A maker of coating lines for flat building boards (calcium silicate, fibre cement, MDF) needs an enclosed automatic spray coating machine as one station of a line. Boards arrive from the neighbouring conveyor, are coated on top without stopping, and leave at the same height.

Operators must see the spraying, reach in to set and clean the guns, and empty out overspray each shift. The coating mist can burn and must not drift into the shop or reach unprotected electrics. Pigment settles if the coating stands still. The maker expects to build 30 machines a year.

| Need | Target or limit |
|---|---|
| Boards | up to 1,220 mm wide and 100 kg, 5 to 80 mm thick, at least 1,200 mm long |
| Line height (neighbours) | 900 mm |
| Line speed | at least 4.5 m/min |
| Gap between one gun's passes at 4.5 m/min, anywhere on the board | at most 125 mm |
| Nozzle height above any board | 200 mm |
| Gun tilt | at least 30° each way |
| Coating at the guns, in total | at least 800 ml/min |
| Air speed into the board openings | at least 0.5 m/s |
| Guns at rest after a door opens or a stop is pressed | within 0.3 s |
| Clear front opening | at least 600 mm wide |
| Electrical supply | 380 V, 50 Hz, three-phase; installed ratings at most 7 kW |
| Compressed air | 0.6 to 0.8 MPa |
| Shop air ducts, from above | 400 mm bore |
| Footprint, doors shut | at most 3,600 by 3,000 mm |
| Height to the duct connections | at most 3,100 mm |
| Mass | at most 2,000 kg |

The designer's answer:

**What the boards and the guns ask for**

Two load cases set the machine. The conveyor carries a 100 kg board, 1,000 N, that may be only 1,200 mm long. The guns must cross 1,220 mm quickly enough that no stripe is missed.

The worst gap lies at the board's edge, where a gun returns soon on one side and late on the other. I let each pass run 120 mm beyond the board. At 2 m/s a stroke takes 1.22/2 + 2 × 0.12 = 0.85 s. The long wait at the edge is 2 × 0.85 − 0.24 = 1.46 s, so at 75 mm/s the gap is 110 mm. At 1.5 m/s it would be 146 mm, which fails.

**Ropes under the board**

A flat belt would catch all the overspray that misses the board and carry it out. Fourteen 4 mm stainless ropes at 90 mm pitch cover only 56 mm of the width, and the rest falls to filters and tanks. Rubber wipers in both side walls clean the ropes.

Each rope is spliced under 200 N, 2,800 N in all. Three rollers stand 882 mm apart. The worst dip comes when the shortest, heaviest board is centred 150 mm past a roller. Its leading edge then puts 1,000 × 150/750 = 200 N on the ropes, and they sink 200 × 750 × 132/(2,800 × 882) = 8 mm. The nozzle then stands 208 mm above that edge, not 200 mm. The buyer must say whether that will do; if not, the ropes need more pull or another roller. A half-width, 80 mm board of dense fibre cement can weigh as much on six ropes, 1,200 N in all, and sinks 200 × 750 × 132/(1,200 × 882) = 19 mm, so its coat must be tested. When its edge reaches the outfeed wiper, 32 mm short of the roller, it is centred 250 mm past the middle roller and the edge is still 1,000 × 250 × 32/(1,200 × 882) = 8 mm low. A straight wiper that grips the ropes would stand 1 mm below the line and be struck, so between the ropes the wipers stop 10 mm below it. Only a 12 mm rubber tab round each rope stands higher, and bends down with it. The comb behind stops 15 mm below the line, because over its inner edge, 44 mm from the roller, a rope's underside sinks to 1,000 × 238 × 44/(1,200 × 882) + 4 = 14 mm.

The drums are 102 × 6 mm tube with shrunk-in end caps and bonded rope rings. Rope pull is 14 × 2 × 200 = 5,600 N. With a board's weight added, the tube sees about 32 MPa and the 40 mm stub 45 MPa where it leaves the cap. The drive drum slides 35 mm outward, which takes up 70 mm, or 1.2%, of each rope.

A 1,400 rpm motor through a 100:1 worm turns the drum at 14 rpm. On a 118 mm pitch circle that is 5.2 m/min. Even a board dragging at a friction of 0.3 needs only 300 × 0.059 = 18 N m, plus wiper drag. The motor could give 270 N m, more than the reducer's likely continuous rating of about 180 N m, so the drive has a large surplus.

**Two traverses instead of one**

One carriage with four guns is simpler. I allow 12 kg for a carriage and 23 kg for guns, hoses and fittings on each pair. Four guns on one carriage would make 58 kg, and at the drive's 1,980 N peak that needs 58 × 2²/(2 × 1,980) = 59 mm to stop from 2 m/s. Only 55 mm lie between the rear end sensor and the buffer. So there are two beams, 700 mm apart, with two guns each. They run against each other, so their turning forces cancel and leave only a twist on the frame.

A ball screw of 20 mm lead would have to turn at 6,000 rpm over nearly 2 m and would whip. A 30 mm steel-corded toothed belt does the work instead.

- **Needed:** turning in 120 mm takes 16.7 m/s², or 35 × 16.7 = 580 N, plus the rotor's inertia.
- **Available:** a 7.2 N m servo with a 5:1 reducer gives 7.2 × 5 × 0.94/0.0509 = 660 N continuously and 1,980 N at the peak.
- **Speed:** 320 mm per pulley turn asks 1,875 rpm of a 2,000 rpm servo.
- **Coupling:** 1,980 × 0.0509 = 101 N m against 160 N m.

Each beam is 150 × 100 × 4 mm tube with two 25 mm rails. A laden carriage bends it about 0.1 mm. The rail seats are welded on as thick bar, then milled and ground together, because welding pulls them out of line. The carriage plate is 10 mm aluminium, 1.3 kg where steel would be 3.8 kg.

**Setting the guns**

Each gun hangs on a 16 mm ground stainless rod that slides and turns in a slit clamp. A cross clamp lets the gun tilt. The rod drops 270 mm, and the cross clamp slides on it as well, so 200 mm above both a 5 mm and an 80 mm board is within reach.

**Keeping the mist in**

The exhaust fan draws 1.0 m³/s and the supply fan gives 0.6. The missing 0.4 m³/s enters through 2 × 1.35 × 0.13 = 0.35 m² of board openings above the lowered wipers and, I allow, 0.18 m² of rear vents and gaps, at about 0.75 m/s. Air comes down through ceiling filters and leaves through pleated filters beside the conveyor.

The servos stand behind a liner and a bulkhead, in a bay swept by shop air. The booth's lamps and fans are explosion-protected, and the switches on the traverses are intrinsically safe. So is the airflow switch. The door switches in the head track are explosion-protected too, and so are the conveyor's motor and encoder and the table stop buttons, all within a metre of a board opening. The motor, like the exhaust fan's, is made for use with its inverter, which costs more.

If the draught fails, the airflow switch stops the spraying air and the controller halts the traverses. After 0.3 s it cuts the servos' power at a contactor of their own, and restores it only when the draught has held for five minutes. The bay holds about 1 m³, so 0.02 m³/s would sweep it six times in that time; the flow through it must be measured.

The control cabinet also stands within a metre of a board opening, and is still an ordinary one cooled by shop air. It must be explosion-protected by clean air kept under pressure inside it. How it then sheds its heat, above all that of the braking resistors, how its doors and cable ways are sealed, and what cuts its supply if the pressure fails have to be worked out. The model below doesn't have this yet; it must before anything is released for building.

**Frame, skins and doors**

Thirty machines a year do not repay moulds or press tools. The booth's frame is mostly sawn 80 × 80 × 3 mm tube, welded. Skins are laser-cut 1.5 mm steel, powder coated; 3 mm skins would add roughly 180 kg. Parts that meet wet coating are mostly 304 stainless.

Hinged doors would sweep over 700 mm of the operator's aisle at every gun setting. Four glazed sliding leaves stay in their tracks and open 677 mm.

**Coating, cables and hoses**

A diaphragm pump sends coating from a pail through a header and back, so pigment keeps moving in that loop. In the hoses from the header to the guns it stands still whenever the guns are shut; how long it may, and how they are flushed, must be worked out before release. The header's 20 mm bore is straight, and a brush passes through it with the plugs out. Four guns at 250 ml/min take 1,000 ml/min.

Each gun has its own energy chain for trigger air, two spray-air hoses, coating and an earth lead. The traverse motors' cables run below the exhaust tub and rise in the dry bay. Guns, motors, reducers, guides, fans, pump and controls are bought.

**Building and servicing**

The frame is welded, painted and levelled. The coating supply, the exhaust tub and the upper rear liner go in first. Each traverse is built on a bench, lifted between the headers, shimmed and dowelled. The other liners, guns, front, doors, roof and skins follow, then tables, drums and ropes, then the cabinet with its hoses, and last the tanks, trays and pails.

Recovery tanks draw out through the table ends and drip trays slide out sideways. A tank with its spout needs about 0.9 m clear under the neighbouring conveyor. The buyer has yet to confirm that room; without it the tanks must draw out another way. Beam skirts unscrew for access to belt and guide blocks.

**Check against the brief**

| Target | Verdict |
|---|---|
| Board size | Met: openings 1,350 mm wide, 119 mm clear above the line |
| 100 kg board | To be tested: 8 mm dip worked out, 19 mm for a half-width board; at both openings a short board's edge clears the wipers between the ropes by 2 mm, but may brush the rubber tabs round the ropes |
| Line height | Met: 900.6 mm, trimmed at the feet |
| Line speed | Met: 5.2 m/min |
| Gap between passes | Met by calculation: 110 mm |
| Nozzle height | Within reach for 5 to 80 mm boards; open for short, heavy ones, whose edge sinks 8 to 19 mm |
| Gun tilt | Met: about 45° each way, wherever the end sensors stop the carriage |
| Coating flow | Met by gun rating: 1,000 ml/min |
| Air speed inward | To be tested: about 0.75 m/s |
| Guns at rest | To be tested: about 0.05 s |
| Front opening | Met: 677 mm |
| Power | Met as drawn: ratings add up to about 6.9 kW; cooling for the changed cabinet may add only about 0.06 kW |
| Supply voltage, compressed air and 400 mm ducts | Met: 380 V motors, 400 mm bores, and a 10 bar air set, to be regulated to at most 7 bar for pump and guns |
| Footprint | Met: about 3,250 × 2,700 mm |
| Height | Met: 2,800 mm |
| Mass | Estimated at 1,600 kg, to be weighed |
| Burning mist | Not met yet, and to be assessed once the cabinet is changed: the servo bay relies on its draught, and the control cabinet near a board opening is still an ordinary one |

Weak spots that stay open:

- With the rotor's inertia, the quick stop takes an estimated 46 mm, which leaves 9 mm before the rear buffer. At 2 m/s a delay of 4.5 ms uses that up, so the reaction time of sensor, barrier and drive must be added, and the buffers sized for any speed left. The drives must be set so that a lightly laden carriage brakes no harder.
- The gun rods suit light guns only. Half the 23 kg allowance on one lowered rod would bend it in a quick stop. What a rod may carry must be worked out, and the allowance cut to it or the rod made thicker.
- The guide blocks run about 49 km a shift. Their oil interval, put at 120 shifts, and the worm reducer's rating must be checked in the makers' catalogues.
- An arm can reach through a board opening to guns moving about 0.3 m inside. A guard tunnel or light curtain isn't in the model yet, and one must be designed in.

design.py (build123d, millimetres) builds the pieces and their assembly, and ends with product, the parts list, where each made piece names the folder of its shop programs. Part 1 of 6:

FILE: design.py
"""Enclosed automatic spray coating machine: two gun traverses over a wire-rope conveyor.

X runs along the conveyor, Y from the doors to the rear, Z up; the origin is on the floor under
the middle of the conveyor. Boards travel from right to left.
"""

import math
from collections import defaultdict
from contextlib import contextmanager

from build123d import *


# ---- Stock: box sections as (w, h, wall), sheet thicknesses
FRAME_TUBE = (80, 80, 3)
HEADER_TUBE = (50, 200, 3)
BEARER_TUBE = (50, 50, 3)
RIB_TUBE = (40, 40, 2)
FAN_BEARER_TUBE = (40, 40, 3)
BEAM_TUBE = (100, 150, 4)
TABLE_RAIL_TUBE = (50, 100, 2.5)
TABLE_LEG_TUBE = (70, 50, 2.5)
TABLE_END_TUBE = (80, 40, 2)
ANGLE = (30, 30, 3)
SHEET, STOUT, LINER = 1.5, 2, 1
PITCH = {3: 0.5, 4: 0.7, 5: 0.8, 6: 1, 8: 1.25, 10: 1.5, 12: 1.75, 16: 2, 24: 3}
G_QUARTER, G_QUARTER_PITCH, G_HALF, G_HALF_PITCH = 13.157, 1.337, 20.955, 1.814  # ISO 228
CLEAR = {3: 3.4, 4: 4.5, 5: 5.5, 6: 6.6, 8: 9, 10: 11, 12: 13.5}
PILOT = {2.9: 2.3, 4.2: 3.3, 4.8: 3.8}

# ---- Booth frame and skins
BOOTH_X, BOOTH_TOP, DOOR_Y = 855, 2745, -1100
TUBE = FRAME_TUBE[0]
FRAME_X, FRAME_BOTTOM, FRAME_TOP = 853, 130, BOOTH_TOP - STOUT
FRAME_FRONT, FRAME_REAR = -1020, 1300
FRAME_Y, FRAME_Z = (FRAME_FRONT + FRAME_REAR) / 2, (FRAME_BOTTOM + FRAME_TOP) / 2
POST_X, INNER_X, BASE_TOP = FRAME_X - TUBE / 2, FRAME_X - TUBE, FRAME_BOTTOM + TUBE
HALF_DEPTH = (FRAME_REAR - FRAME_FRONT) / 2
MID_POST_Y = 760
LINTEL_Z, UPPER_RAIL_Z = 1177, 1960
DECK_Z = UPPER_RAIL_Z + TUBE / 2
SKIN_EDGE = 20  # screw rows from a skin's edge
EDGE_BREAK = 0.3  # chamfer on both faces round the rims and openings of skins and roofs; drawn square
SKIN_ROWS = [FRAME_BOTTOM + TUBE / 2, LINTEL_Z - SKIN_EDGE, LINTEL_Z + SKIN_EDGE,
             UPPER_RAIL_Z - SKIN_EDGE, UPPER_RAIL_Z + SKIN_EDGE, FRAME_TOP - SKIN_EDGE]
SIDE_SCREWS = [k * (HALF_DEPTH - TUBE / 2) / 2 for k in range(-2, 3)]
REAR_SCREWS = [k * POST_X / 3 for k in (-3, -1, 1, 3)]
ROOF_SCREWS = (60, 550, 1040)  # from the roof's seam
OPENING_W, OPENING_Z, RETURN_SLOT_Z = 1350, (870, 1020), (772, 790)
FOOT_X, FOOT_SPARE, FOOT_PLATE_T, FOOT_THREAD = 870, 18, 20, 16
RIVET_HOLE, DECK_RIBS = 7, (-270, FRAME_Y, 700)
SLEEVE, SLEEVE_HOLE = (22, 4), 22.2  # where bolts pass through posts
BEARER_TOP, FLOOR_L = 550, MID_POST_Y - FRAME_FRONT - 1.5 * TUBE

# ---- Cheeks, hood and sill: outer faces as (y from the door plane, z, outside radius)
CHEEK_W = 115
FRONT_DEPTH = FRAME_FRONT - DOOR_Y
DOOR_X, DOOR_BOTTOM, DOOR_TOP, SILL_BOTTOM = BOOTH_X - CHEEK_W, 140, 1940, 80
CHEEK_X = BOOTH_X - CHEEK_W / 2
CHEEK_LINE = [(FRONT_DEPTH, BOOTH_TOP), (0, BOOTH_TOP, 3), (-252, 2215, 200), (-195, 1150, 1000),
              (-6, SILL_BOTTOM, 3), (FRONT_DEPTH, SILL_BOTTOM)]
HOOD_LINE = [(FRONT_DEPTH, BOOTH_TOP), (0, BOOTH_TOP, 3), (-279, 2158, 280), (-150, DOOR_TOP, 3), (FRONT_DEPTH, DOOR_TOP)]
CHEEK_BOLTS, CHEEK_LUG_T = (400, 1500, 2450), 15
HOOD_SCREWS, RIB_T = [(20, 2600), (-170, 2170), (20, 2080)], 3
SWITCH_BLOCK = (25, 12)
NAMEPLATE, NAMEPLATE_UP = (215, 85, 1), 70

# ---- Sliding doors
TRACK_W, TRACK_BASE, TRACK_DEPTH, TRACK_WALL, TRACK_GROOVE = 36, 20, 78, 2, 29
FIT_GAP = 3  # round the door frame and beside the hood: packed at the screws, and sealed
TRACK_X, TRACK_TOP = DOOR_X - FIT_GAP, DOOR_TOP - FIT_GAP
HEAD_BASE, SHOE = 10, (36, 28, 11)  # the head track's deep grooves let a leaf lift 14, out of the sill's 12
LANES = [TRACK_WALL + TRACK_GROOVE / 2 + k * (TRACK_WALL + TRACK_GROOVE) for k in (0, 1)]
TRACK_SCREW_Y, TRACK_SCREWS, JAMB_SCREWS = 70, (-630, -300, 300, 630), (-750, 0, 750)
HEAD_HOLE, SWITCH_HOLE = 10, 13
DOOR_Z = (DOOR_BOTTOM + TRACK_TOP) / 2
LEAF_T, LEAF_WALL, STILE_W, LEAF_RAIL_H, LEAF_GAP = 26, 1.5, 40, 66, 4
LEAF_W = (TRACK_X - TRACK_BASE + STILE_W) / 2
LEAF_H = TRACK_TOP - DOOR_BOTTOM - 2 * (TRACK_BASE + LEAF_GAP)
LEAF_TRAVEL = LEAF_W - STILE_W
LEAVES = {"left outer leaf": (-LEAF_W / 2 - LEAF_TRAVEL, LANES[1]), "left inner leaf": (-LEAF_W / 2, LANES[0]),
          "right inner leaf": (LEAF_W / 2, LANES[0]), "right outer leaf": (LEAF_W / 2 + LEAF_TRAVEL, LANES[1])}
GLASS_T, GLASS_LAP, GLAZING_W, GLAZING_DEPTH = 5, 9, 11, 12
LIGHT_W, LIGHT_H = LEAF_W - 2 * STILE_W, LEAF_H - 2 * LEAF_RAIL_H
ROLLER_ROOM, PORT_UP, LEAF_ROLLER_X, ROLLER_SCREW = 30, 34.5, 90, (42, 7)
CASSETTE_W = 22  # a leaf's roller, in the rail's channel of 23

# ---- Conveyor
TABLE_END, TABLE_Y, TABLE_BOTTOM, TABLE_TOP = 1460, 800, 150, 780
TABLE_Z = (TABLE_BOTTOM + TABLE_TOP) / 2
FLANGE_T, TABLE_BOLTS = 10, (330, 600)
TABLE_START, LEG_START = FRAME_X + SHEET + FLANGE_T, TABLE_END - TABLE_LEG_TUBE[0]
TABLE_X, TABLE_L = (TABLE_START + LEG_START) / 2, LEG_START - TABLE_START
TABLE_RAIL_Y, TABLE_INNER_Y = TABLE_Y - TABLE_RAIL_TUBE[0] / 2, TABLE_Y - TABLE_RAIL_TUBE[0]
PANEL_H, PANEL_INSET, PANEL_GAP, PANEL_SCREW = TABLE_TOP - TABLE_BOTTOM - 2 * TABLE_RAIL_TUBE[1], 4, 2, 15
CLEAT = (30, 5)
BLOCK_H, BLOCK_L, BLOCK_BOLTS, BLOCK_FOOT, JOURNAL_D = 47.6, 167, 127, 18, 35  # UCP207
DRUM_X, DRUM_TUBE, DRUM_L = 1376, (102, 6), 1320  # cold-drawn cylinder tube, honed to 90 H8
DRIVE_X, TAKE_UP = 1350, 35  # the drive drum slides outward, and takes up 70 mm (1.2%) of each rope
TAKE_UP_PLATE, TAKE_UP_SLOT = (-97, 120), (80, 30)  # the plate's ends from the drum's axis, and the rail's slot
T_HEAD, T_ENTRY = (12, 26, 8), 13  # DIN 186 M12, and how far inward its head drops through the plate
TAKE_UP_SLOT_X = DRIVE_X - TABLE_X + (TAKE_UP - T_ENTRY - BLOCK_BOLTS) / 2
BEARING_PLATE = (168, 50, 12)
DRUM_Z = TABLE_TOP + BEARING_PLATE[2] + BLOCK_H
RING_D, RING_W, GROOVE_D, GROOVE_W = 120, 30, 114, 5
ROPE_D, ROPE_PITCH, ROPE_COUNT = 4, 90, 14
ROPES = [(k - (ROPE_COUNT - 1) / 2) * ROPE_PITCH for k in range(ROPE_COUNT)]
LINE_Z = DRUM_Z + GROOVE_D / 2 + ROPE_D
RETURN_Z = DRUM_Z - (GROOVE_D + ROPE_D) / 2
STUB_D, STUB_Y, DISC_T, HUB_L, SHRINK = 40, 605, 16, 50, 0.08
STUB_SHOULDER, STUB_L = 151, 195
DRIVE_D, DRIVE_SHOULDER, DRIVE_L, DRIVE_KEY = 28, 240, 359, 80  # NMRV075 hollow bore
WORM_Y, WORM_W, WORM_CENTRES, WORM_FLANGE_Z, WORM_PCD = STUB_Y + DRIVE_SHOULDER + 60, 112, 75, -112, 115
DRIVE_THREAD = (10, 24)
MOTOR_PCD = 165  # IEC 80 B5
TORQUE_PIN, TORQUE_PIN_D, TORQUE_ARM_T = (230, -85), 20, 6  # from the drum's axis
ENCODER_D, ENCODER_L, TETHER_L = 12, 245, 90
NIP, NIP_Y = (70, 53), 747  # heel of the bar before the drive drum, from its axis
ROLLER_D, ROLLER_X, ROLLER_L = 50, 882, 1520
ROLLER_Z = LINE_Z - ROPE_D - ROLLER_D / 2
TRAY_START, TRAY_H, LEDGE = 905, 52, (50, 6)
INFEED_TRAY_L = 380
OUTFEED_TRAY_L = 250
TRAY_GUIDE, TRAY_STOP, IDLE_NIP_Z = ANGLE[2] + 1, (60, 6, 20), 805
JACK_Z, JACK_T, JACK_L = 21, 12, 70
JACK_X = DRIVE_X + TAKE_UP_PLATE[0] - JACK_T
COMB_Z, COMB_SCREWS, COMB_T, COMB_HALF = 815, (-540, -180, 180, 540), 12, 640
WIPER_T, WIPER_HOLE, WIPER_SLIT = 3, 3.6, 1.5
WIPER_TAB, WIPER_DOWN = 12, 10  # a tab round each rope; between them the wiper stops this far below the line
STOP_BOX, STOP_BOX_SCREWS = (68, 68, 52), (-46, 46)  # on the end of each table
END_RAIL_Z = TABLE_Z + (PANEL_H + TABLE_END_TUBE[0]) / 2
BOARD, BOARD_X = (1200, 1220, 12), 200

# ---- Traverses
BEAM_X, BEAM_BOTTOM, STROKE, CARRIAGE_Y = 350, 1660, 1650, -770
STROKE_Y = -30  # the stroke's middle: on the rear buffers a gun tilted 45 degrees is 8 clear of the liner
STROKE_ENDS = (STROKE_Y - STROKE / 2, STROKE_Y + STROKE / 2)
PASS_Y, TRIP_Y = 730, 740  # a pass turns, and the end sensors trip; the fully laden carriage stops in 46 more
BEAM_FRONT, BEAM_REAR = -815, 1089
BEAM_TOP, BEAM_HALF, PLATE_T = BEAM_BOTTOM + BEAM_TUBE[0], BEAM_TUBE[1] / 2, 10
OUTER_HALF = BEAM_HALF + PLATE_T
PAD_T, PAD_Z, PAD_BOLTS, DOWEL_D, SHIM_T = 15, 1925, (110, 60), 8, 2
END_FRONT, END_REAR = FRAME_FRONT + HEADER_TUBE[0] + PAD_T, FRAME_REAR - HEADER_TUBE[0] - PAD_T - SHIM_T
RAIL_X, RAIL_Y, RAIL_L, RAIL_W, RAIL_H, RAIL_PITCH = 50, 123, 1870, 23, 22, 60  # HGR25
RAIL_HOLES = [k * RAIL_PITCH for k in range(-15, 16)]
SEAT_BAR, SEAT_T, SEAT_SHOULDER = (30, 15), 10, (5.5, 3)  # milled and ground after welding, with a datum edge
GUIDE_H, GUIDE_BOLTS = 40, 35  # HGH25CA
GUIDES_Y, OILER_L = (90, 210), 16  # the oil cartridges of a rail's two blocks face each other
GUIDES = [(x, y) for x in (-RAIL_X, RAIL_X) for y in GUIDES_Y]
CARRIAGE_Z = BEAM_TOP + SEAT_T + GUIDE_H
CARRIAGE_FRONT, CARRIAGE_REAR, CARRIAGE_T, CARRIAGE_R = -32, 255, 10, 6
BUFFER_D, BUFFER_L = 40, 40
STRIKER_T, STRIKER_SINK = 4, 9  # steel discs on the carriage meet the buffers' whole faces; sunk for ISO 10642 M4
FRONT_STOP = STROKE_ENDS[0] + CARRIAGE_FRONT - STRIKER_T - BUFFER_L
REAR_STOP = STROKE_ENDS[1] + CARRIAGE_REAR + STRIKER_T + BUFFER_L
BELT_W, BELT_T, BELT_PITCH, PULLEY_TEETH, PULLEY_D, PULLEY_W = 30, 2.5, 8, 40, 100.5, 38  # HTD 8M
BELT_CLAMP, SPACER_T, BELT_PLATE_T, CLAMP_SCREWS, CLAMPS_Y = (50, 56), 15, 12, (39, 32), (120, 180)
CLAMP_GROOVE, CLAMP_GROOVES = (5.6, 3.6), [k * BELT_PITCH for k in range(-3, 4)]
PULLEY_Z = CARRIAGE_Z - SPACER_T - BELT_T - PULLEY_D / 2
IDLER_Y, PULLEY_Y, IDLER_W, TAKE_UP_X = -880, 1150, 42, 55
SHAFT_BEARING, IDLER_BEARING = (25, 52, 15), (20, 47, 14)  # 6205 and 6204
SHAFT_SEAT_D, SHAFT_COLLAR_D, SHAFT_END_D, SHAFT_END, PULLEY_KEY = 28, 32, 24, 128, 32
SPIGOT_D, CAP_D, CAP_T, CAP_PCD, SHOULDER_D = 62, 104, 12, 84, 45
BELL_D, BELL_L, REDUCER_PILOT, REDUCER_PCD, REDUCER_L = 148, 100, 110, 130, 135  # PLF120
SERVO_FLANGE, SERVO_PCD, SERVO_L = 130, 145, 160
DRIFT_D, CAP_RECESS, KEY_HOLE_D, END_PLAY = 20, 3, 14, 0.6
IDLER_FLANGE, AXLE_D, SPACER_D, SPACER_BORE = 4, 19.96, 28, 20.5
KEY_W, KEY_H, KEY_DEPTH, COUPLING_KEY, COUPLING_KEY_Z = 8, 7, 4, 22, SHAFT_END - 15  # DIN 6885 A
COVER_HALF, COVER_TOP, COVER_BOTTOM, COVER_SEAM, COVER_LIP, COVER_SCREW_X = 125, 1865, 1735, 60, 108, 55
SKIRT_Y, SKIRT_L, SKIRT_DOWN, SKIRT_SCREWS = -7, 1870, 18, (-900, -300, 300, 900)
FLAG, FLAG_SCREWS, FLAG_H = (-12, 112), [(0, -23), (0, 123)], 18  # long enough to cover a sensor up to the buffer
SENSORS_Y = (FLAG[0] - TRIP_Y, 0, FLAG[1] + TRIP_Y)
INNER_LIP, SENSOR_LEADS_X = (-708, 924), (50, 44, 38)  # from y to y; from the beam's middle

# ---- Gun mounts
ARM_X, ARM_T, ARM_W, ARM_END, ARM_Z = 95, 6, 70, 214, 1672
ARM_SCREWS = [(62, -18), (62, 18)]
ARM_RELIEF = (BUFFER_D + 8, 2 * STRIKER_T, 3)  # clears the front striker
ROD_X, ROD_BORE, ROD_BOTTOM, GUN_DROP = 150, 16, 1400, 270
ROD_D = ROD_BORE - 0.04  # ground, in bores reamed H7
ROD_CLAMP, ROD_CLAMP_SCREWS, ROD_PINCH_Y, SLIT = (48, 62, 22), [(-14, -21), (14, -21)], 20, 2
ROD_CLAMP_R, COLLAR_D, COLLAR_W = 3, 34, 13
ROD_TOP = ARM_Z + ARM_T + ROD_CLAMP[2] + GUN_DROP + COLLAR_W
CROSS_W, CROSS_OFFSET, CROSS_EAR, CROSS_PINCH, CROSS_ROD_L = 30, 22, 29, 19, 140
GUN_X, GUN_REACH, GUN_TOP = 35.2, 150, 66
STAND_OFF = 200  # nozzle to board
GUN_HEIGHTS = (1445, 1490, 1545, 1545)  # of the cross rods, left to right
GUN_PORTS = [(-34, 4), (-30, -18), (-26, -44), (-6, -44)]  # trigger, fan air, atomising air, paint
GUN_EARTH, ROD_PIN, ROD_PIN_UP = (-4, -22), (4, 24), 8
HOSE_GUIDE_X, HOSE_HOLE, HOSE_DROP_X, HOSE_DROP_Y, LEAD_HOLE = 192, 28, 288, -200, 14
GUN_LOOP, GUN_LOOP_X = 720, 175  # hose from arm to gun, of which the lowest setting takes 620

# ---- Energy chains: one for each gun, fixed at the stroke's middle, with its bight toward the rear
CHAIN, CHAIN_INSIDE, CHAIN_R, CHAIN_END_L, CHAIN_SCREWS = (41, 35), 25, 75, 40, (-6, 6)
CHAIN_X, CHAIN_Z, CHAIN_STRAIGHT = 250, 1810, STROKE / 2 + 20  # with its bight it is 1080 long
CHAIN_FLOOR = CHAIN_Z - CHAIN[1] / 2
TOW_POST, TOW_TOP = (24, 5), CHAIN_FLOOR + 2 * CHAIN_R
CHAIN_TROUGH, TROUGH_Y, HANGER_X, HANGERS_Y, HANGER_T = (48, 25), (-60, 850), 283, (40, 780), 3

# ---- Wet zone, air and paint
TUB_X, PANEL_BOTTOM, PANEL_TOP, WET_Y = 735, 505, 1095, 930
GRID_T = 3
BOX_W, BOX_H = 280, TABLE_TOP - GRID_T - BEARER_TOP
BOX_Y, WELL_Y = WET_Y - BOX_W / 2, WET_Y - BOX_W
CROSS_DUCT, CROSS_DUCT_UP = (300, 180), 10
TUB_SCREW_X, HOOK_X, HOOK_REACH = 22, 722, 20
TANK, TANK_X, TANK_Z, TANK_FLOOR = (706, 1290, 100), 508, 570, (30, 4)  # drawers whose floor falls outward
DRAIN, DRAIN_Y, DRAIN_UP, DRAIN_FALL = (30, 2, 190), -450, 25, 10  # a spout over the pail
TANK_LEDGE, TANK_RUNNER, RUNNER_Z = (165, TUB_X), (TUB_X + 5, 1430), TANK_Z - ANGLE[2]  # from x to x
RUNNER_ARM_L = TABLE_INNER_Y - WELL_Y + ANGLE[0]
PLEATED, PLEATED_X, GRID_WINDOW = (330, 250, 45), (210, 542), (98, 226)
HATCH, INNER_HATCH, HATCH_LAP = (520, 200), (350, 190), 25  # openings for filters and cleaning
HATCH_X, HATCH_Z, PLENUM_HATCH_Z, RISER_HATCH_Z = 465, 905, 2125, 680
RISER, RISER_WINDOW = (420, FRAME_REAR - TUBE - SHEET - WET_Y), (400, 190)
RISER_GAP = 3  # between the riser's floor and the bulkhead, filled with sealant
LINER_SEAM, LINER_START, LINER_SCREW_X = 1655, 165, (183, 753)
UPPER_LINER_ROWS, LOWER_LINER_ROWS = (1700, 1937), (830, 1200, 1437)
CEILING_FILTER, FILTERS_Y = (595, 495, 25), (-560, 420)
DUCT_D, FAN_L, FAN_FLANGE_D, FAN_FLANGE_T, FAN_PCD = 400, 320, 480, 4, 450
SUPPLY_Y, EXHAUST_Y, FAN_BASE, STACK_TOP = -440, 975, (500, 500, 120), 2800
EXHAUST_L, WHEEL_D = 450, 315
FAN_BEARER_L, FAN_BEARER_Y = HALF_DEPTH - 1.5 * TUBE, (FRAME_FRONT + FRAME_Y + TUBE / 2) / 2
FAN_SCREWS_Y = [SUPPLY_Y + k * DUCT_D / 2 for k in (-1, 0, 1)]
LAMP_X, LAMP_SCREWS = 690, 450
EYE_Z, EYE_SCREWS, EYE_LEAD_Y, EYE_TILT = 1060, (-500, 500), 695, 24
EYE_SLOT = 9  # the board sensor's rear screw may lie 2 off its place each way
AIRFLOW_Z, AIRFLOW_SCREWS, TAP_X = 1450, (-42, 42), 250
PUMP_BOX, PUMP_X, PUMP_BOX_FRONT = (370, 230, 221), 435, -1002
SHELF, SHELF_T, RUNNER_X = (420, 260), 6, 140
SHELF_TOP = BASE_TOP + SHELF_T
PUMP_BOX_SCREWS = [(x, y) for x in (-199, 199) for y in (100, 200)]
PUMP_Y, PUMP_FEET = 125, (150, 100)  # from the front of the box
PAIL_D, PAIL_H, PAIL_Z, PAIL_DOOR = 270, 270, TABLE_BOTTOM + TABLE_RAIL_TUBE[1], (340, 340)
PAIL_PORTS, LEVEL_PORT = [(-35, 90), (35, 90)], (0, -90)  # suction and return
FEED_PORT_Y, RETURN_VALVE_Y = -100, -230  # in the right skin, at the trunk's height
VENT, VENTS = (110, 5), [(x, z) for x in (-78, 78) for z in (20, 114)]
PIPE, PIPE_LEFT, PIPE_RIGHT, PIPE_UP, PLUG_L = (48, 14), -280, 612, 46, 14  # 4 l/min circulate at 0.2 m/s
PLUG_THREAD, PLUG_RELIEF, PLUG_RIM, PLUG_FLATS, PLUG_SEAL = (24, 18), 5, 6, 41, (32, 24.2, 2)
SADDLE, SADDLES_X, SADDLE_SCREWS = (15, 64, 80), (-160, 160), (-20, 20)
PIPE_Y, PIPE_Z = PUMP_BOX_FRONT + STOUT + SADDLE[1] / 2, SHELF_TOP + PUMP_BOX[2] + PIPE_UP
PIPE_PORTS, FEED_X, RETURN_X, RETURN_DOWN = (-200, -150, -100, -50), 574, -246, 4  # the return is flush with the bore's floor
NIPPLES = [*((x, 0) for x in (*PIPE_PORTS, FEED_X)), (RETURN_X, -RETURN_DOWN)]

# ---- Cable ways
TRUNK_TUBE, TRUNK_X, TRUNK_Z, TRUNK_SCREWS, TRUNK_FLANGE_T = (100, 150, 2), -1150, 400, (176, 126), 5
PORT, PORT_Y, TRAY_X, TRAY_Z = (170, 110), -600, -698, 350  # in the left skin, and the tray behind it
RISE = (-715, -880)  # hoses through the front deck
REAR_RISE, BUNDLE_Z = (TRAY_X, 1010), TRAY_Z + 32  # cables through the rear deck
HOSE_LOOP, HOSE_LOOP_Z, CABLE_LOOP = (64, 48), 1250, (130, 118)  # the rising bundles are tied into these
AIR_X, AIR_Y, WIRES_X, WIRES_Y = TRUNK_X + 42, PORT_Y - 45, TRUNK_X - 28, PORT_Y + 35
TABLE_STUD, DOOR_STUD, DECK_STUD = (927, 200), (250, 300), (0, -80)  # earth
DECK_PORT_D, LAMP_LEAD_Z, FRAME_EARTH_Z = 100, DECK_Z - 30, 460

# ---- Control cabinet: x from its middle, y from the face of its doors
CABINET_X, CABINET_Y = -1320, -1350
CABINET_W, CABINET_D, CABINET_BOTTOM, CABINET_TOP = 750, 360, 95, 1520
CABINET_Z, CABINET_H = (CABINET_BOTTOM + CABINET_TOP) / 2, CABINET_TOP - CABINET_BOTTOM
LID_T, LID_GAP, SHELL_LIP = 20, 2, 25
SHELL_FRONT, LID_W = LID_T + 3, CABINET_W / 2 - LID_GAP
LID_X = CABINET_W / 2 - LID_W / 2
HINGE_R, HINGES_Z = 6, (270, 1340)
HINGE_X, HINGE_Y = CABINET_W / 2 + HINGE_R, (LID_T + SHELL_FRONT) / 2
GAUGES = [(x, 1394 - 210 * row) for row in range(4) for x in (-275, -130)]
REGULATORS = [(x, z - 107) for x, z in GAUGES]
GAUGE_D, GAUGE_PCD, REGULATOR_THREAD = 42, 53, 28
REGULATOR_PORT, REGULATOR_BACK, FITTING_L = 12, 46, 14
SCREEN, SCREEN_CUT, SCREEN_AT = (152, 150), (132, 136), (168, 1329)
SCREEN_SCREWS = (143, 100)
CONTROL_D, CONTROL_HOLE = 22, 22.5  # IEC 60947-5-1
COLUMNS, BUTTON_Z, SELECTOR_Z = [57 + 75 * k for k in range(4)], 1119, 963
POWER_LAMP, SPEED_DIAL, STOP_BUTTON = (COLUMNS[0], 1379), (COLUMNS[3], 1372), (COLUMNS[3], 1277)
SELECTORS = [(COLUMNS[0], 1277), *((x, SELECTOR_Z) for x in COLUMNS)]
BUTTONS = [(x, BUTTON_Z) for x in COLUMNS]
CONTROLS = [POWER_LAMP, SPEED_DIAL, STOP_BUTTON, *BUTTONS, *SELECTORS]
LOCK = (26, 903)
MULLION, MULLION_SCREW_X, CAM_L, CAM_T = (30, 5), 9, 32, 4
CAM_R, CAM_RAMP, CAM_RAMP_ANGLE = 10, 3, 18  # the ramp draws the door in against its gasket
GASKET, CLIP_Z = (10, 4.5), 30.3  # the doors squeeze the foam by a third
MULLION_Y, MULLION_SCREWS = SHELL_FRONT + STOUT, (2 * MULLION_SCREW_X, CABINET_H - 32)
CAM_GRIP = MULLION_Y + MULLION[1]
VENT_D, VENT_Y, VENT_Z, VENT_SCREWS = 176, 150, 1262, 152
GUARD_T = 3
BEACON = (-178, 150)
BACKPLATE, BACKPLATE_Z, BACKPLATE_SCREWS, BOSS = (660, 980), 980, (620, 940), (25, 20)
BACKPLATE_Y = CABINET_D - SHEET - BOSS[1] - STOUT
DIN_Z, DIN_L, DIN_SCREWS = (1370, 880, 730), 600, (-290, 290)  # EN 60715 rails
SERVO_DRIVES, INVERTER, FAN_INVERTER = [(-230, 1120), (-115, 1120)], (-10, 1120), (80, 1120)
RESISTORS, DRIVE_SCREWS = [(165, 1120), (230, 1120)], (-98, 98)
VALVES, MANIFOLD, AIR_SCREWS = (60, 570), (-180, 570), (-95, 95)
AIR_SET, AIR_SET_SCREWS, INLETS = (-200, 330), (-25, 25), [(-40, 240), (-280, 200)]  # air and mains
EARTH_STUD, PLUG_Y = (300, 250), 800
BEACON_TIER, DRIVE_H = 44, 176
VALVE_PORTS, MANIFOLD_PORTS = [26 * (k - 2) for k in range(5)], [16 * (k - 4) for k in range(9)]
MANIFOLD_INLET, DUMP_L = (0, -31, 18), 70
RAIL_GEAR = {  # (width, height, depth, poles), rail, places along it
    "Main switch": ((72, 86, 76, 4), 0, [-244]),
    "Breaker": ((54, 86, 76, 3), 0, [-179, -123, -67]),
    "Control breaker": ((36, 86, 76, 2), 0, [-20]),
    "Power supply": ((40, 124, 118, 3), 0, [22]),
    "Safety relay": ((45, 100, 118, 6), 0, [69]),
    "PLC": ((182, 90, 88, 16), 0, [186]),
    "Contactor": ((45, 120, 98, 3), 1, [-240, -185, -130, -80]),
    "Sensor barrier": ((90, 100, 108, 8), 1, [-10]),
    "Door terminals": ((180, 56, 50, 14), 1, [170]),
    "Field terminals": ((400, 56, 50, 30), 2, [60]),
}

# ---- Features that many pieces share
X, Y, Z, ORIGIN = Vector(1, 0, 0), Vector(0, 1, 0), Vector(0, 0, 1), Vector(0, 0, 0)
BOTH = (-1, 1)
CUT = Mode.SUBTRACT


def aim(point, way, across=None):
    """A place whose z axis points along way."""
    return Plane(point, x_dir=across, z_dir=way).location


def corners(a, b):
    """The four corners of a centred rectangle."""
    return [(i * a / 2, j * b / 2) for i in BOTH for j in BOTH]


def circle_of(d, count=4, first=45):
    """Evenly spaced points on a pitch circle."""
    turns = [math.radians(first + 360 * k / count) for k in range(count)]
    return [(d / 2 * math.cos(t), d / 2 * math.sin(t)) for t in turns]


def block(x0, x1, y0, y1, z0, z1, mode=Mode.ADD):
    with Locations(((x0 + x1) / 2, (y0 + y1) / 2, (z0 + z1) / 2)):
        Box(abs(x1 - x0), abs(y1 - y0), abs(z1 - z0), mode=mode)


def bosses(d, length, points, way=Z, mode=Mode.ADD):
    with Locations(*(aim(p, way) for p in points)):
        Cylinder(d / 2, length, align=(Align.CENTER, Align.CENTER, Align.MIN), mode=mode)


def holes(d, depth, points, way=Z):
    bosses(d, depth, points, way, CUT)


def blind_threads(d, depth, points, way=Z):
    """Tapped holes, drilled three pitches deeper than the thread."""
    core = round(d - PITCH[d] + 0.01, 1)
    holes(d, depth, points, way)
    holes(core, depth + 3 * PITCH[d], points, way)


def outline(points, plane=Plane.XY):
    """A sketch through corners (u, v) or (u, v, radius)."""
    with BuildSketch(plane) as sketch:
        Polygon(*(p[:2] for p in points), align=None)
        for u, v, radius in (p for p in points if len(p) == 3):
            fillet(sketch.vertices().sort_by_distance((u, v, 0))[0], radius)
    return sketch.sketch


def oblongs(w, h, radius, points=((0, 0),), plane=Plane.XY):
    """A sketch of rectangles with round corners; a radius of half the width gives slots."""
    with BuildSketch(plane) as sketch:
        with Locations(*points):
            if 2 * radius >= min(w, h):
                SlotOverall(max(w, h), min(w, h), rotation=90 * (h > w))
            else:
                RectangleRounded(w, h, radius)
    return sketch.sketch


def hexagon(flats, z):
    with BuildSketch(Plane.XY.offset(z)) as sketch:
        RegularPolygon(flats / 2, 6, major_radius=False)
    return sketch.sketch


def turned(profile, mode=Mode.ADD):
    """Revolves (diameter, z) corners about Z."""
    revolve(outline([(p[0] / 2, *p[1:]) for p in profile], Plane.XZ), Axis.Z, mode=mode)


def other_face(line, t):
    """The second face of a sheet whose first face runs along line; the metal lies to the left."""
    ways = [(Vector(b[:2]) - Vector(a[:2])).normalized() for a, b in zip(line, line[1:])]
    out = []
    for p, a, b in zip(line, ways[:1] + ways, ways + ways[-1:]):
        q = Vector(p[:2]) + Z.cross(a + b) * (t / (1 + a.dot(b)))
        out.append((q.X, q.Y, *(r - math.copysign(t, a.cross(b).Z) for r in p[2:])))
    return out


def folded(line, t, plane):
    """The section of a bent sheet."""
    return outline(line + other_face(line, t)[::-1], plane)


def channel(w, h, t, plane):
    """The section of a U, with its web on the plane's first axis."""
    return folded([(-w / 2, h), (-w / 2, 0, 2 * t), (w / 2, 0, 2 * t), (w / 2, h)], t, plane)


def pan(length, width, height, t):
    """A tray on z = 0 with four flanges; the corners are welded shut, but drawn as they leave the brake"""
    with BuildPart() as tray:
        extrude(channel(length, height, t, Plane.XZ), width / 2 - 2 * t, both=True)
        extrude(channel(width, height, t, Plane.YZ), length / 2 - 2 * t, both=True)
        for s in BOTH:
            block(s * length / 2, s * (length / 2 - t), t + 0.2 - width / 2, width / 2 - t - 0.2, 2 * t, height)
            block(t - length / 2, length / 2 - t, s * width / 2, s * (width / 2 - t), 2 * t, height)
    return tray.part


def box_tube(section, length, plane):
    """A centred length of hollow section, square to the plane."""
    w, h, wall = section
    extrude(oblongs(w, h, 2 * wall, plane=plane), length / 2, both=True)
    extrude(oblongs(w - 2 * wall, h - 2 * wall, wall, plane=plane), length / 2, both=True, mode=CUT)


def angle_bar(length):
    w, h, t = ANGLE
    extrude(outline([(0, 0), (w, 0), (w, t), (t, t), (t, h), (0, h)], Plane.YZ), length / 2, both=True)


def trough(width, length, height):
    """The body of a tank or tray, along Y, which two ends close."""
    extrude(channel(width, height, SHEET, Plane.XZ), length / 2 - SHEET, both=True)


def trough_end(width, height):
    corner = [(width / 2, height), (width / 2, 0, 2 * SHEET)]
    extrude(outline(corner + [(-p[0], *p[1:]) for p in corner[::-1]], Plane.XZ), SHEET / 2, both=True)


def sleeve(outside, bore, z0, z1):
    turned([(bore, z0), (outside, z0), (outside, z1), (bore, z1)])


def stepped(start, steps, lead=1):
    """The profile of a shaft from (diameter, end) steps, with a lead-in at both ends."""
    points = []
    for d, end in steps:
        points += [(d, start), (d, end)]
        start = end
    (d0, z0), (d1, z1) = points[0], points[-1]
    return [(0, z0), (d0 - 2 * lead, z0), (d0, z0 + lead), *points[1:-1], (d1, z1 - lead), (d1 - 2 * lead, z1), (0, z1)]


def keyway(d, length, z):
    """A DIN 6885 seat on the +X side of a shaft along Z."""
    extrude(oblongs(KEY_W, length, KEY_W / 2, [(0, z)], Plane.YZ.offset(d / 2 - KEY_DEPTH)), KEY_H, mode=CUT)


def hatch_screws(opening):
    return corners(opening[0] + HATCH_LAP - 1, opening[1] - 40)


def hatchway(opening, plane, t):
    """An opening in a sheet, with the holes for its cover's four clinch nuts."""
    extrude(oblongs(*opening, 10, plane=plane), t, mode=CUT)
    holes(8.7, t, [plane.from_local_coords(p) for p in hatch_screws(opening)], plane.z_dir)


def hatch_cover(opening, t):
    extrude(oblongs(opening[0] + 2 * HATCH_LAP, opening[1] + 2 * HATCH_LAP, 8), t)
    holes(CLEAR[6], t, hatch_screws(opening))


# ---- Booth frame
def make_front_post():
    with BuildPart() as piece:
        box_tube(FRAME_TUBE, FRAME_TOP - FRAME_BOTTOM, Plane.XY)
        holes(RIVET_HOLE, 5, [(TUBE / 2, 0, z - FRAME_Z) for z in SKIN_ROWS], -X)
        holes(SLEEVE_HOLE, TUBE, [(0, -TUBE / 2, z - FRAME_Z) for z in CHEEK_BOLTS], Y)
    return piece.part


def make_rear_post():
    with BuildPart() as piece:
        box_tube(FRAME_TUBE, FRAME_TOP - FRAME_BOTTOM, Plane.XY)
        for way in (X, Y):
            holes(RIVET_HOLE, 5, [way * TUBE / 2 + Z * (z - FRAME_Z) for z in SKIN_ROWS], -way)
    return piece.part


def make_mid_post():
    with BuildPart() as piece:
        length = LINTEL_Z - TUBE / 2 - BASE_TOP
        box_tube(FRAME_TUBE, length, Plane.XY.offset(length / 2))
        holes(SLEEVE_HOLE, TUBE, [(-TUBE / 2, 0, z - BASE_TOP) for z in TABLE_BOLTS], X)
    return piece.part


def make_crush_sleeve():
    with BuildPart() as piece:
        d, wall = SLEEVE
        sleeve(d, d - 2 * wall, -TUBE / 2, TUBE / 2)
    return piece.part


def make_base_rail():
    with BuildPart() as piece:
        box_tube(FRAME_TUBE, 2 * (HALF_DEPTH - TUBE), Plane.ZX)
        holes(RIVET_HOLE, 5, [(TUBE / 2, y, 0) for y in SIDE_SCREWS[1:-1]], -X)
    return piece.part


def make_side_rail():
    with BuildPart() as piece:
        box_tube(FRAME_TUBE, 2 * (HALF_DEPTH - TUBE), Plane.ZX)
        holes(RIVET_HOLE, 5, [(TUBE / 2, y, s * SKIN_EDGE) for y in SIDE_SCREWS[1:-1] for s in BOTH], -X)
        holes(RIVET_HOLE, 5, [(-TUBE / 2, y, 0) for y in SIDE_SCREWS[1::2]], X)
    return piece.part


def make_roof_rail():
    with BuildPart() as piece:
        box_tube(FRAME_TUBE, 2 * (HALF_DEPTH - TUBE), Plane.ZX)
        holes(RIVET_HOLE, 5, [(TUBE / 2, y, TUBE / 2 - SKIN_EDGE) for y in SIDE_SCREWS[1:-1]], -X)
        holes(RIVET_HOLE, 5, [(0, s * y, TUBE / 2) for y in ROOF_SCREWS for s in BOTH], -Z)
    return piece.part


def make_base_cross_rail():
    with BuildPart() as piece:
        box_tube(FRAME_TUBE, 2 * INNER_X, Plane.YZ)
        holes(6.6, 5, [(0, 0, -TUBE / 2)])  # weld vent
    return piece.part


def make_cross_rail():
    with BuildPart() as piece:
        box_tube(FRAME_TUBE, 2 * INNER_X, Plane.YZ)
        holes(RIVET_HOLE, 5, [(x, 0, TUBE / 2) for x in REAR_SCREWS[1:-1]], -Z)
    return piece.part


def make_seam_rail():
    with BuildPart() as piece:
        box_tube(FRAME_TUBE, 2 * INNER_X, Plane.YZ)
        holes(RIVET_HOLE, 5, [(x, s * SKIN_EDGE, TUBE / 2) for x in REAR_SCREWS[1:-1] for s in BOTH], -Z)
    return piece.part


def make_eaves_rail():
    with BuildPart() as piece:
        box_tube(FRAME_TUBE, 2 * INNER_X, Plane.YZ)
        holes(RIVET_HOLE, 5, [(x, 0, TUBE / 2) for x in REAR_SCREWS[1:-1]], -Z)
        holes(RIVET_HOLE, 5, [(x, TUBE / 2, TUBE / 2 - SKIN_EDGE) for x in REAR_SCREWS[1:-1]], -Y)
    return piece.part


def make_front_header():
    with BuildPart() as piece:
        box_tube(HEADER_TUBE, 2 * INNER_X, Plane.YZ)
        holes(6.6, 5, [(0, HEADER_TUBE[0] / 2, 0)], -Y)  # weld vent
    return piece.part


def make_rear_header():
    with BuildPart() as piece:
        box_tube(HEADER_TUBE, 2 * INNER_X, Plane.YZ)
        seam = (HEADER_TUBE[1] - TUBE) / 2
        holes(RIVET_HOLE, 5, [(x, HEADER_TUBE[0] / 2, seam + s * SKIN_EDGE) for x in REAR_SCREWS[1:-1] for s in BOTH], -Y)
    return piece.part


def make_beam_pad():
    with BuildPart() as piece:
        extrude(oblongs(2 * OUTER_HALF, 120, 5), PAD_T)
        holes(12, PAD_T, corners(*PAD_BOLTS))
        holes(DOWEL_D, PAD_T, [ORIGIN])
    return piece.part


def make_bearer():
    with BuildPart() as piece:
        box_tube(BEARER_TUBE, 2 * INNER_X, Plane.YZ)
        holes(RIVET_HOLE, 5, [(s * (TUB_X + TUB_SCREW_X), 0, BEARER_TUBE[1] / 2) for s in BOTH], -Z)
    return piece.part


def make_rivet_nut():
    with BuildPart() as piece:
        wall = FRAME_TUBE[2]
        turned([(5, 0), (RIVET_HOLE, 0), (RIVET_HOLE, -wall), (9, -wall), (9, -wall - 1.5), (RIVET_HOLE, -wall - 1.5),
                (RIVET_HOLE, -10), (5, -10)])
    return piece.part


def make_deck_rib():
    with BuildPart() as piece:
        box_tube(RIB_TUBE, 2 * POST_X, Plane.YZ)
    return piece.part


def make_shelf_runner():
    with BuildPart() as piece:
        box_tube(BEARER_TUBE, FLOOR_L, Plane.ZX.offset(FLOOR_L / 2))
        holes(6.6, 5, [(-BEARER_TUBE[0] / 2, FLOOR_L / 2, 0)], X)  # weld vent
    return piece.part


def make_booth_floor():
    with BuildPart() as piece:
        block(-INNER_X, INNER_X, 0, FLOOR_L / 2, -SHEET, 0)
    return piece.part


def make_rear_floor():
    with BuildPart() as piece:
        block(-INNER_X, INNER_X, 0, FRAME_REAR - MID_POST_Y - 1.5 * TUBE, -SHEET, 0)
    return piece.part


def make_bulkhead():
    with BuildPart() as piece:
        # Walls the servos' bay off from the space under and beside the tub
        floor, top, wall = BASE_TOP - BEARER_TUBE[0], LINTEL_Z - TUBE / 2, FRAME_X - 1
        side, brim, notch = TUB_X - 8, BEARER_TOP - 2, RISER[0] / 2 + RISER_GAP
        half = [(INNER_X, floor), (INNER_X, BASE_TOP), (wall, BASE_TOP), (wall, top), (side, top), (side, brim),
                (notch, brim), (notch, BEARER_TOP - SHEET - RISER_GAP)]
        extrude(outline(half + [(-x, z) for x, z in half[::-1]], Plane.XZ), -SHEET)
        holes(DECK_PORT_D, SHEET, [(TRAY_X, 0, BUNDLE_Z)], Y)
    return piece.part


def make_fan_bearer():
    with BuildPart() as piece:
        box_tube(FAN_BEARER_TUBE, FAN_BEARER_L, Plane.ZX)
        holes(RIVET_HOLE, 5, [(0, y - FAN_BEARER_Y, FAN_BEARER_TUBE[0] / 2) for y in FAN_SCREWS_Y], -Z)
    return piece.part


def make_pump_shelf():
    with BuildPart() as piece:
        extrude(oblongs(*SHELF, 5, [(0, SHELF[1] / 2)]), SHELF_T)
        holes(5, SHELF_T, PUMP_BOX_SCREWS)
        holes(6, SHELF_T, [(x, PUMP_Y + y) for x, y in corners(*PUMP_FEET)])
    return piece.part


def make_booth_foot_plate():
    with BuildPart() as piece:
        extrude(oblongs(130, TUBE, 5, [(INNER_X + 65 - FOOT_X, 0)]), FOOT_PLATE_T)
        holes(FOOT_THREAD, FOOT_PLATE_T, [ORIGIN])
    return piece.part


def make_cable_tray():
    with BuildPart() as piece:
        extrude(channel(2 * (INNER_X + TRAY_X), 20, SHEET, Plane.XZ), MID_POST_Y + TUBE / 2, both=True)
    return piece.part


def make_hose_loop():
    with BuildPart() as piece:
        extrude(channel(*HOSE_LOOP, 3, Plane.XZ), 15, both=True)
    return piece.part


def make_cable_loop():
    with BuildPart() as piece:
        extrude(channel(*CABLE_LOOP, 3, Plane.XZ), 15, both=True)
    return piece.part


def deck(side, filter_y):
    """Half of the filter ceiling, from its seam toward the front (-1) or the rear (1)."""
    post, end = HALF_DEPTH - TUBE - 1, HALF_DEPTH - 25
    half = [(POST_X, 0), (POST_X, side * post), (INNER_X - 1, side * post), (INNER_X - 1, side * end)]
    extrude(outline(half + [(-x, y) for x, y in half[::-1]]), SHEET)
    windows = [(s * BEAM_X, filter_y - FRAME_Y) for s in BOTH]
    extrude(oblongs(CEILING_FILTER[0] - 40, CEILING_FILTER[1] - 40, 10, windows), SHEET, mode=CUT)
    holes(CLEAR[5], SHEET, [(s * LAMP_X, side * LAMP_SCREWS) for s in BOTH])


def make_front_deck():
    with BuildPart() as piece:
        deck(-1, FILTERS_Y[0])
        holes(DECK_PORT_D, SHEET, [(RISE[0], RISE[1] - FRAME_Y)])
        holes(HOSE_HOLE, SHEET, [(s * BEAM_X + t * HOSE_DROP_X, HOSE_DROP_Y - FRAME_Y) for s in BOTH for t in BOTH])
    return piece.part


def make_rear_deck():
    with BuildPart() as piece:
        deck(1, FILTERS_Y[1])
        holes(DECK_PORT_D, SHEET, [(REAR_RISE[0], REAR_RISE[1] - FRAME_Y)])
        extrude(oblongs(RISER[0] - 10, RISER[1] - 10, 10, [(0, WET_Y + RISER[1] / 2 - FRAME_Y)]), SHEET, mode=CUT)
    return piece.part


def grommet(d, t):
    """The lower lip is tapered, to be pushed through its hole."""
    turned([(d - 6, -2), (d, -2), (d + 3, 0), (d, 0), (d, t), (d + 6, t), (d + 6, t + 2), (d - 6, t + 2)])


def make_deck_grommet():
    with BuildPart() as piece:
        grommet(DECK_PORT_D, SHEET)
    return piece.part


def make_hose_grommet():
    with BuildPart() as piece:
        grommet(HOSE_HOLE, SHEET)
    return piece.part


def make_arm_grommet():
    with BuildPart() as piece:
        grommet(HOSE_HOLE, ARM_T)
    return piece.part


def make_lead_grommet():
    with BuildPart() as piece:
        grommet(LEAD_HOLE, LINER)
    return piece.part


def make_riser():
    with BuildPart() as piece:
        extrude(channel(*RISER, SHEET, Plane.XY), DECK_Z - BEARER_TOP)
        extrude(oblongs(*RISER_WINDOW, 10, [(0, BOX_H / 2)], Plane.XZ), -SHEET, mode=CUT)
        rows = UPPER_LINER_ROWS + LOWER_LINER_ROWS
        holes(PILOT[4.2], SHEET, [(s * LINER_SCREW_X[0], 0, z - BEARER_TOP) for s in BOTH for z in rows], Y)
    return piece.part


def make_riser_back():
    with BuildPart() as piece:
        block(-RISER[0] / 2, RISER[0] / 2, 0, SHEET, 0, DECK_Z - BEARER_TOP)
        holes(PILOT[4.2], SHEET, [(x, 0, AIRFLOW_Z - BEARER_TOP) for x in AIRFLOW_SCREWS], Y)
        holes(7, SHEET, [(0, 0, AIRFLOW_Z - BEARER_TOP)], Y)
        hatchway(INNER_HATCH, Plane((0, 0, RISER_HATCH_Z - BEARER_TOP), X, Y), SHEET)
    return piece.part


def make_riser_floor():
    with BuildPart() as piece:
        block(-RISER[0] / 2, RISER[0] / 2, 0, RISER[1] + SHEET, -SHEET, 0)
    return piece.part


def make_fan_base():
    with BuildPart() as piece:
        add(pan(*FAN_BASE, STOUT))
        holes(DUCT_D, STOUT, [ORIGIN])
        holes(8.7, STOUT, circle_of(FAN_PCD))
    return piece.part


# ---- Skins
def side_skin(z0, z1, rows):
    """A side wall sheet in the YZ plane, with its lower edge on z = 0."""
    block(0, SHEET, -HALF_DEPTH, HALF_DEPTH, 1, z1 - z0 - 1)
    holes(CLEAR[5], SHEET, [(0, y, z - z0) for y in SIDE_SCREWS for z in rows], X)


def conveyor_skin():
    """The lower side wall, with the board opening, the slot for the ropes' return run and the tank's opening."""
    side_skin(FRAME_BOTTOM, LINTEL_Z, SKIN_ROWS[:2])
    for z0, z1 in (OPENING_Z, RETURN_SLOT_Z):
        extrude(oblongs(OPENING_W, z1 - z0, 8, [(-FRAME_Y, (z0 + z1) / 2 - FRAME_BOTTOM)], Plane.YZ), SHEET, mode=CUT)
    holes(CLEAR[12], SHEET, [(0, s * MID_POST_Y - FRAME_Y, z - FRAME_BOTTOM) for s in BOTH for z in TABLE_BOLTS], X)
    holes(CLEAR[4], SHEET, [(0, y - FRAME_Y, COMB_Z - FRAME_BOTTOM) for y in COMB_SCREWS], X)
    z0, z1 = RUNNER_Z - 4, TANK_Z + TANK[2] + 4
    extrude(oblongs(2 * WELL_Y + 8, z1 - z0, 3, [(-FRAME_Y, (z0 + z1) / 2 - FRAME_BOTTOM)], Plane.YZ), SHEET, mode=CUT)


def rear_skin(z0, z1, rows):
    block(-FRAME_X, FRAME_X, 0, SHEET, 1, z1 - z0 - 1)
    holes(CLEAR[5], SHEET, [(x, 0, z - z0) for x in REAR_SCREWS for z in rows], Y)


def roof_screws(side):
    """The screws of one roof sheet, from the middle of the seam."""
    across = [(x, side * y) for x in REAR_SCREWS[1:-1] for y in (SKIN_EDGE, HALF_DEPTH - TUBE / 2)]
    fan = [(x, y - FRAME_Y) for x in REAR_SCREWS[1:-1] for y in FAN_SCREWS_Y] * (side < 0)
    return across + fan + [(s * POST_X, side * y) for s in BOTH for y in ROOF_SCREWS]


def make_side_skin():
    with BuildPart() as piece:
        side_skin(LINTEL_Z, UPPER_RAIL_Z, SKIN_ROWS[2:4])
    return piece.part


def make_plenum_skin():
    with BuildPart() as piece:
        side_skin(UPPER_RAIL_Z, FRAME_TOP, SKIN_ROWS[4:])
        for y in FILTERS_Y:
            hatchway(HATCH, Plane((0, y - FRAME_Y, PLENUM_HATCH_Z - UPPER_RAIL_Z), Y, X), SHEET)
    return piece.part


def make_service_hatch():
    with BuildPart() as piece:
        hatch_cover(HATCH, SHEET)
    return piece.part


def make_inner_hatch():
    with BuildPart() as piece:
        hatch_cover(INNER_HATCH, LINER)
    return piece.part


def make_infeed_skin():
    with BuildPart() as piece:
        conveyor_skin()
        front, rear = ((y - FRAME_Y, EYE_Z - FRAME_BOTTOM) for y in EYE_SCREWS)
        holes(CLEAR[5], SHEET, [(0, *front)], X)
        extrude(oblongs(EYE_SLOT, CLEAR[5], CLEAR[5] / 2, [rear], Plane.YZ), SHEET, mode=CUT)
        holes(HOSE_HOLE, SHEET, [(0, EYE_LEAD_Y - FRAME_Y, EYE_Z - FRAME_BOTTOM)], X)
        holes(DECK_PORT_D, SHEET, [(0, FEED_PORT_Y - FRAME_Y, TRUNK_Z - FRAME_BOTTOM)], X)
        holes(CONTROL_HOLE, SHEET, [(0, RETURN_VALVE_Y - FRAME_Y, TRUNK_Z - FRAME_BOTTOM)], X)
    return piece.part

def make_outfeed_skin():
    with BuildPart() as piece:
        conveyor_skin()
        extrude(oblongs(*PORT, 20, [(PORT_Y - FRAME_Y, TRUNK_Z - FRAME_BOTTOM)], Plane.YZ), SHEET, mode=CUT)
    return piece.part


def make_port_edging():
    with BuildPart() as piece:
        w, h = PORT
        extrude(oblongs(w + 10, h + 10, 25, plane=Plane.YZ.offset(-2)), SHEET + 4)
        extrude(oblongs(w + 20, h + 20, 25, plane=Plane.YZ), SHEET, mode=CUT)
        extrude(oblongs(w, h, 20, plane=Plane.YZ), SHEET)
        extrude(oblongs(w - 6, h - 6, 17, plane=Plane.YZ.offset(-2)), SHEET + 4, mode=CUT)
    return piece.part


def make_rear_skin():
    with BuildPart() as piece:
        rear_skin(LINTEL_Z, UPPER_RAIL_Z, SKIN_ROWS[2:4])
    return piece.part


def make_lower_rear_skin():
    with BuildPart() as piece:
        rear_skin(FRAME_BOTTOM, LINTEL_Z, SKIN_ROWS[:2])
        for s in BOTH:
            hatchway(HATCH, Plane((s * HATCH_X, 0, HATCH_Z - FRAME_BOTTOM), X, Y), SHEET)
        # The booth's suction draws shop air in here, past the servos and out through the drive covers' slots
        vents = [(s * x, 270 + 20 * k) for s in BOTH for x in (290, 430, 570) for k in range(10)]
        extrude(oblongs(VENT[0], 8, 4, vents, Plane.XZ), -SHEET, mode=CUT)
    return piece.part


def make_front_roof():
    with BuildPart() as piece:
        block(-BOOTH_X, BOOTH_X, -HALF_DEPTH, -1, 0, STOUT)
        holes(CLEAR[5], STOUT, roof_screws(-1))
        for y in range(-180, 181, 15):  # guards the supply fan
            length = round(math.sqrt((DUCT_D / 2 - 5) ** 2 - y ** 2)) - 4
            extrude(oblongs(length, 10, 5, [(s * (length / 2 + 4), SUPPLY_Y - FRAME_Y + y) for s in BOTH]), STOUT, mode=CUT)
        holes(CLEAR[6], STOUT, [(x, SUPPLY_Y - FRAME_Y + y) for x, y in circle_of(FAN_PCD)])
    return piece.part


def make_rear_roof():
    with BuildPart() as piece:
        block(-BOOTH_X, BOOTH_X, 1, HALF_DEPTH + SHEET, 0, STOUT)
        holes(CLEAR[5], STOUT, roof_screws(1))
        holes(DUCT_D + 6, STOUT, [(0, EXHAUST_Y - FRAME_Y)])
    return piece.part


def round_duct(length):
    """A rolled shell with a welded seam."""
    sleeve(DUCT_D + 2 * SHEET, DUCT_D, 0, length)
    block(0, DUCT_D, -0.1, 0.1, 0, length, CUT)


def make_intake_collar():
    with BuildPart() as piece:
        round_duct(STACK_TOP - BOOTH_TOP - FAN_FLANGE_T)
    return piece.part


def make_exhaust_stack():
    with BuildPart() as piece:
        round_duct(STACK_TOP - DECK_Z - SHEET - FAN_BASE[2] - EXHAUST_L - FAN_FLANGE_T)
    return piece.part


def make_duct_flange():
    with BuildPart() as piece:
        sleeve(FAN_FLANGE_D, DUCT_D, 0, FAN_FLANGE_T)
        holes(CLEAR[6], FAN_FLANGE_T, circle_of(FAN_PCD))
    return piece.part


# ---- Cheeks, hood and sill: their origin is on the floor, in the door plane
def make_cheek_band():
    with BuildPart() as piece:
        extrude(folded(CHEEK_LINE, SHEET, Plane.YZ), CHEEK_W / 2, both=True)
    return piece.part


def make_outer_cheek_plate():
    with BuildPart() as piece:
        extrude(outline(other_face(CHEEK_LINE, SHEET), Plane.YZ), SHEET / 2, both=True)
    return piece.part


def make_inner_cheek_plate():
    with BuildPart() as piece:
        extrude(outline(other_face(CHEEK_LINE, SHEET), Plane.YZ), SHEET / 2, both=True)
        holes(8.7, SHEET, [(-SHEET / 2, y, z) for y, z in HOOD_SCREWS], X)
        holes(PILOT[4.2], SHEET, [(-SHEET / 2, TRACK_SCREW_Y, DOOR_Z + z) for z in JAMB_SCREWS], X)
    return piece.part


def make_cheek_lug():
    with BuildPart() as piece:
        block(SHEET - CHEEK_W / 2, CHEEK_W / 2 - SHEET, -CHEEK_LUG_T, 0, -25, 25)
        holes(12, CHEEK_LUG_T, [(POST_X - CHEEK_X, 0, 0)], -Y)
    return piece.part


def make_hood():
    with BuildPart() as piece:
        extrude(folded(HOOD_LINE, SHEET, Plane.YZ), TRACK_X - SHEET, both=True)
        holes(PILOT[4.2], SHEET, [(x, TRACK_SCREW_Y, DOOR_TOP) for x in TRACK_SCREWS])
        holes(13, SHEET, [(x, y, DOOR_TOP) for x, y in LEAVES.values()])
    return piece.part


def make_hood_rib():
    with BuildPart() as piece:
        extrude(outline(other_face(HOOD_LINE, SHEET), Plane.YZ), RIB_T / 2, both=True)
        holes(CLEAR[6], RIB_T, [(-RIB_T / 2, y, z) for y, z in HOOD_SCREWS], X)
        extrude(oblongs(150, 300, 75, [(-45, 2280)], Plane.YZ), RIB_T, both=True, mode=CUT)
    return piece.part


def make_switch_block():
    with BuildPart() as piece:
        Box(30, *SWITCH_BLOCK)
        holes(12, SWITCH_BLOCK[1], [(0, 0, -SWITCH_BLOCK[1] / 2)])  # M12 x 1
    return piece.part


def make_nameplate():
    with BuildPart() as piece:
        extrude(oblongs(*NAMEPLATE[:2], 3), NAMEPLATE[2])
    return piece.part


def make_sill():
    with BuildPart() as piece:
        line = [(FRONT_DEPTH, DOOR_BOTTOM), (0, DOOR_BOTTOM, 2 * STOUT), (0, SILL_BOTTOM, 2 * STOUT), (25, SILL_BOTTOM)]
        extrude(folded(line, STOUT, Plane.YZ), DOOR_X - 0.5, both=True)
        holes(PILOT[4.2], STOUT, [(x, TRACK_SCREW_Y, DOOR_BOTTOM) for x in TRACK_SCREWS], -Z)
    return piece.part


def make_sill_bracket():
    with BuildPart() as piece:
        top, heel = DOOR_BOTTOM - STOUT, FRONT_DEPTH + TUBE - 10
        extrude(outline([(5, top), (5, 115), (FRONT_DEPTH, 95, 10), (heel, 115), (heel, FRAME_BOTTOM), (FRONT_DEPTH, FRAME_BOTTOM),
                         (FRONT_DEPTH, top)], Plane.YZ), 3, both=True)
    return piece.part


# ---- Sliding doors
def track_section(base=TRACK_BASE):
    """The two-lane frame extrusion: depth along x, fins toward +y."""
    with BuildSketch() as section:
        Rectangle(TRACK_DEPTH, base, align=Align.MIN)
        with Locations((TRACK_WALL, TRACK_WALL)):
            Rectangle(TRACK_DEPTH - 2 * TRACK_WALL, base - 2 * TRACK_WALL, align=Align.MIN, mode=CUT)
        with Locations(*((k * (TRACK_WALL + TRACK_GROOVE), 0) for k in range(3))):
            Rectangle(TRACK_WALL, TRACK_W, align=Align.MIN)
    return section.sketch


def sash_section(width, floor=0):
    """A leaf extrusion with its glazing channel toward +y; rails have a roller room and a screw port."""
    side, gap, root = LEAF_T / 2 - LEAF_WALL, GLAZING_W / 2 + LEAF_WALL, width - GLAZING_DEPTH - LEAF_WALL
    void = [(side, floor + LEAF_WALL), (side, width - LEAF_WALL), (gap, width - LEAF_WALL), (gap, root)]
    with BuildSketch() as section:
        Rectangle(LEAF_T, width, align=(Align.CENTER, Align.MIN))
        Polygon(*void, *((-x, y) for x, y in void[::-1]), align=None, mode=CUT)
        with Locations((0, width)):
            Rectangle(GLAZING_W, 2 * GLAZING_DEPTH, mode=CUT)
        if floor:
            Rectangle(2 * side, 2 * floor, mode=CUT)
            with Locations((0, PORT_UP - 0.5)):
                Rectangle(6.5, 6)
            with Locations((0, PORT_UP)):
                Circle(PILOT[4.2] / 2, mode=CUT)
                Rectangle(1.6, 4, align=(Align.CENTER, Align.MIN), mode=CUT)
    return section.sketch


def track(length, screws, base=TRACK_BASE):
    """A frame member along X, mitred at both ends."""
    extrude(Plane.YZ * track_section(base), length / 2, both=True)
    for s in BOTH:
        mitre = [(s * length / 2, 0), (s * length / 2, TRACK_W), (s * (length / 2 - TRACK_W), TRACK_W)]
        extrude(outline(mitre, Plane.XZ), -TRACK_DEPTH, mode=CUT)
    holes(CLEAR[4], TRACK_WALL, [(x, TRACK_SCREW_Y) for x in screws])
    holes(HEAD_HOLE, TRACK_WALL, [(x, TRACK_SCREW_Y, base) for x in screws], -Z)  # the heads pass, and clamp the outer wall


def make_sill_track():
    with BuildPart() as piece:
        track(2 * TRACK_X, TRACK_SCREWS)
    return piece.part


def make_head_track():
    with BuildPart() as piece:
        track(2 * TRACK_X, TRACK_SCREWS, HEAD_BASE)
        holes(SWITCH_HOLE, HEAD_BASE, LEAVES.values())  # for the door switches
    return piece.part


def make_jamb():
    with BuildPart() as piece:
        track(TRACK_TOP - DOOR_BOTTOM, JAMB_SCREWS)
    return piece.part
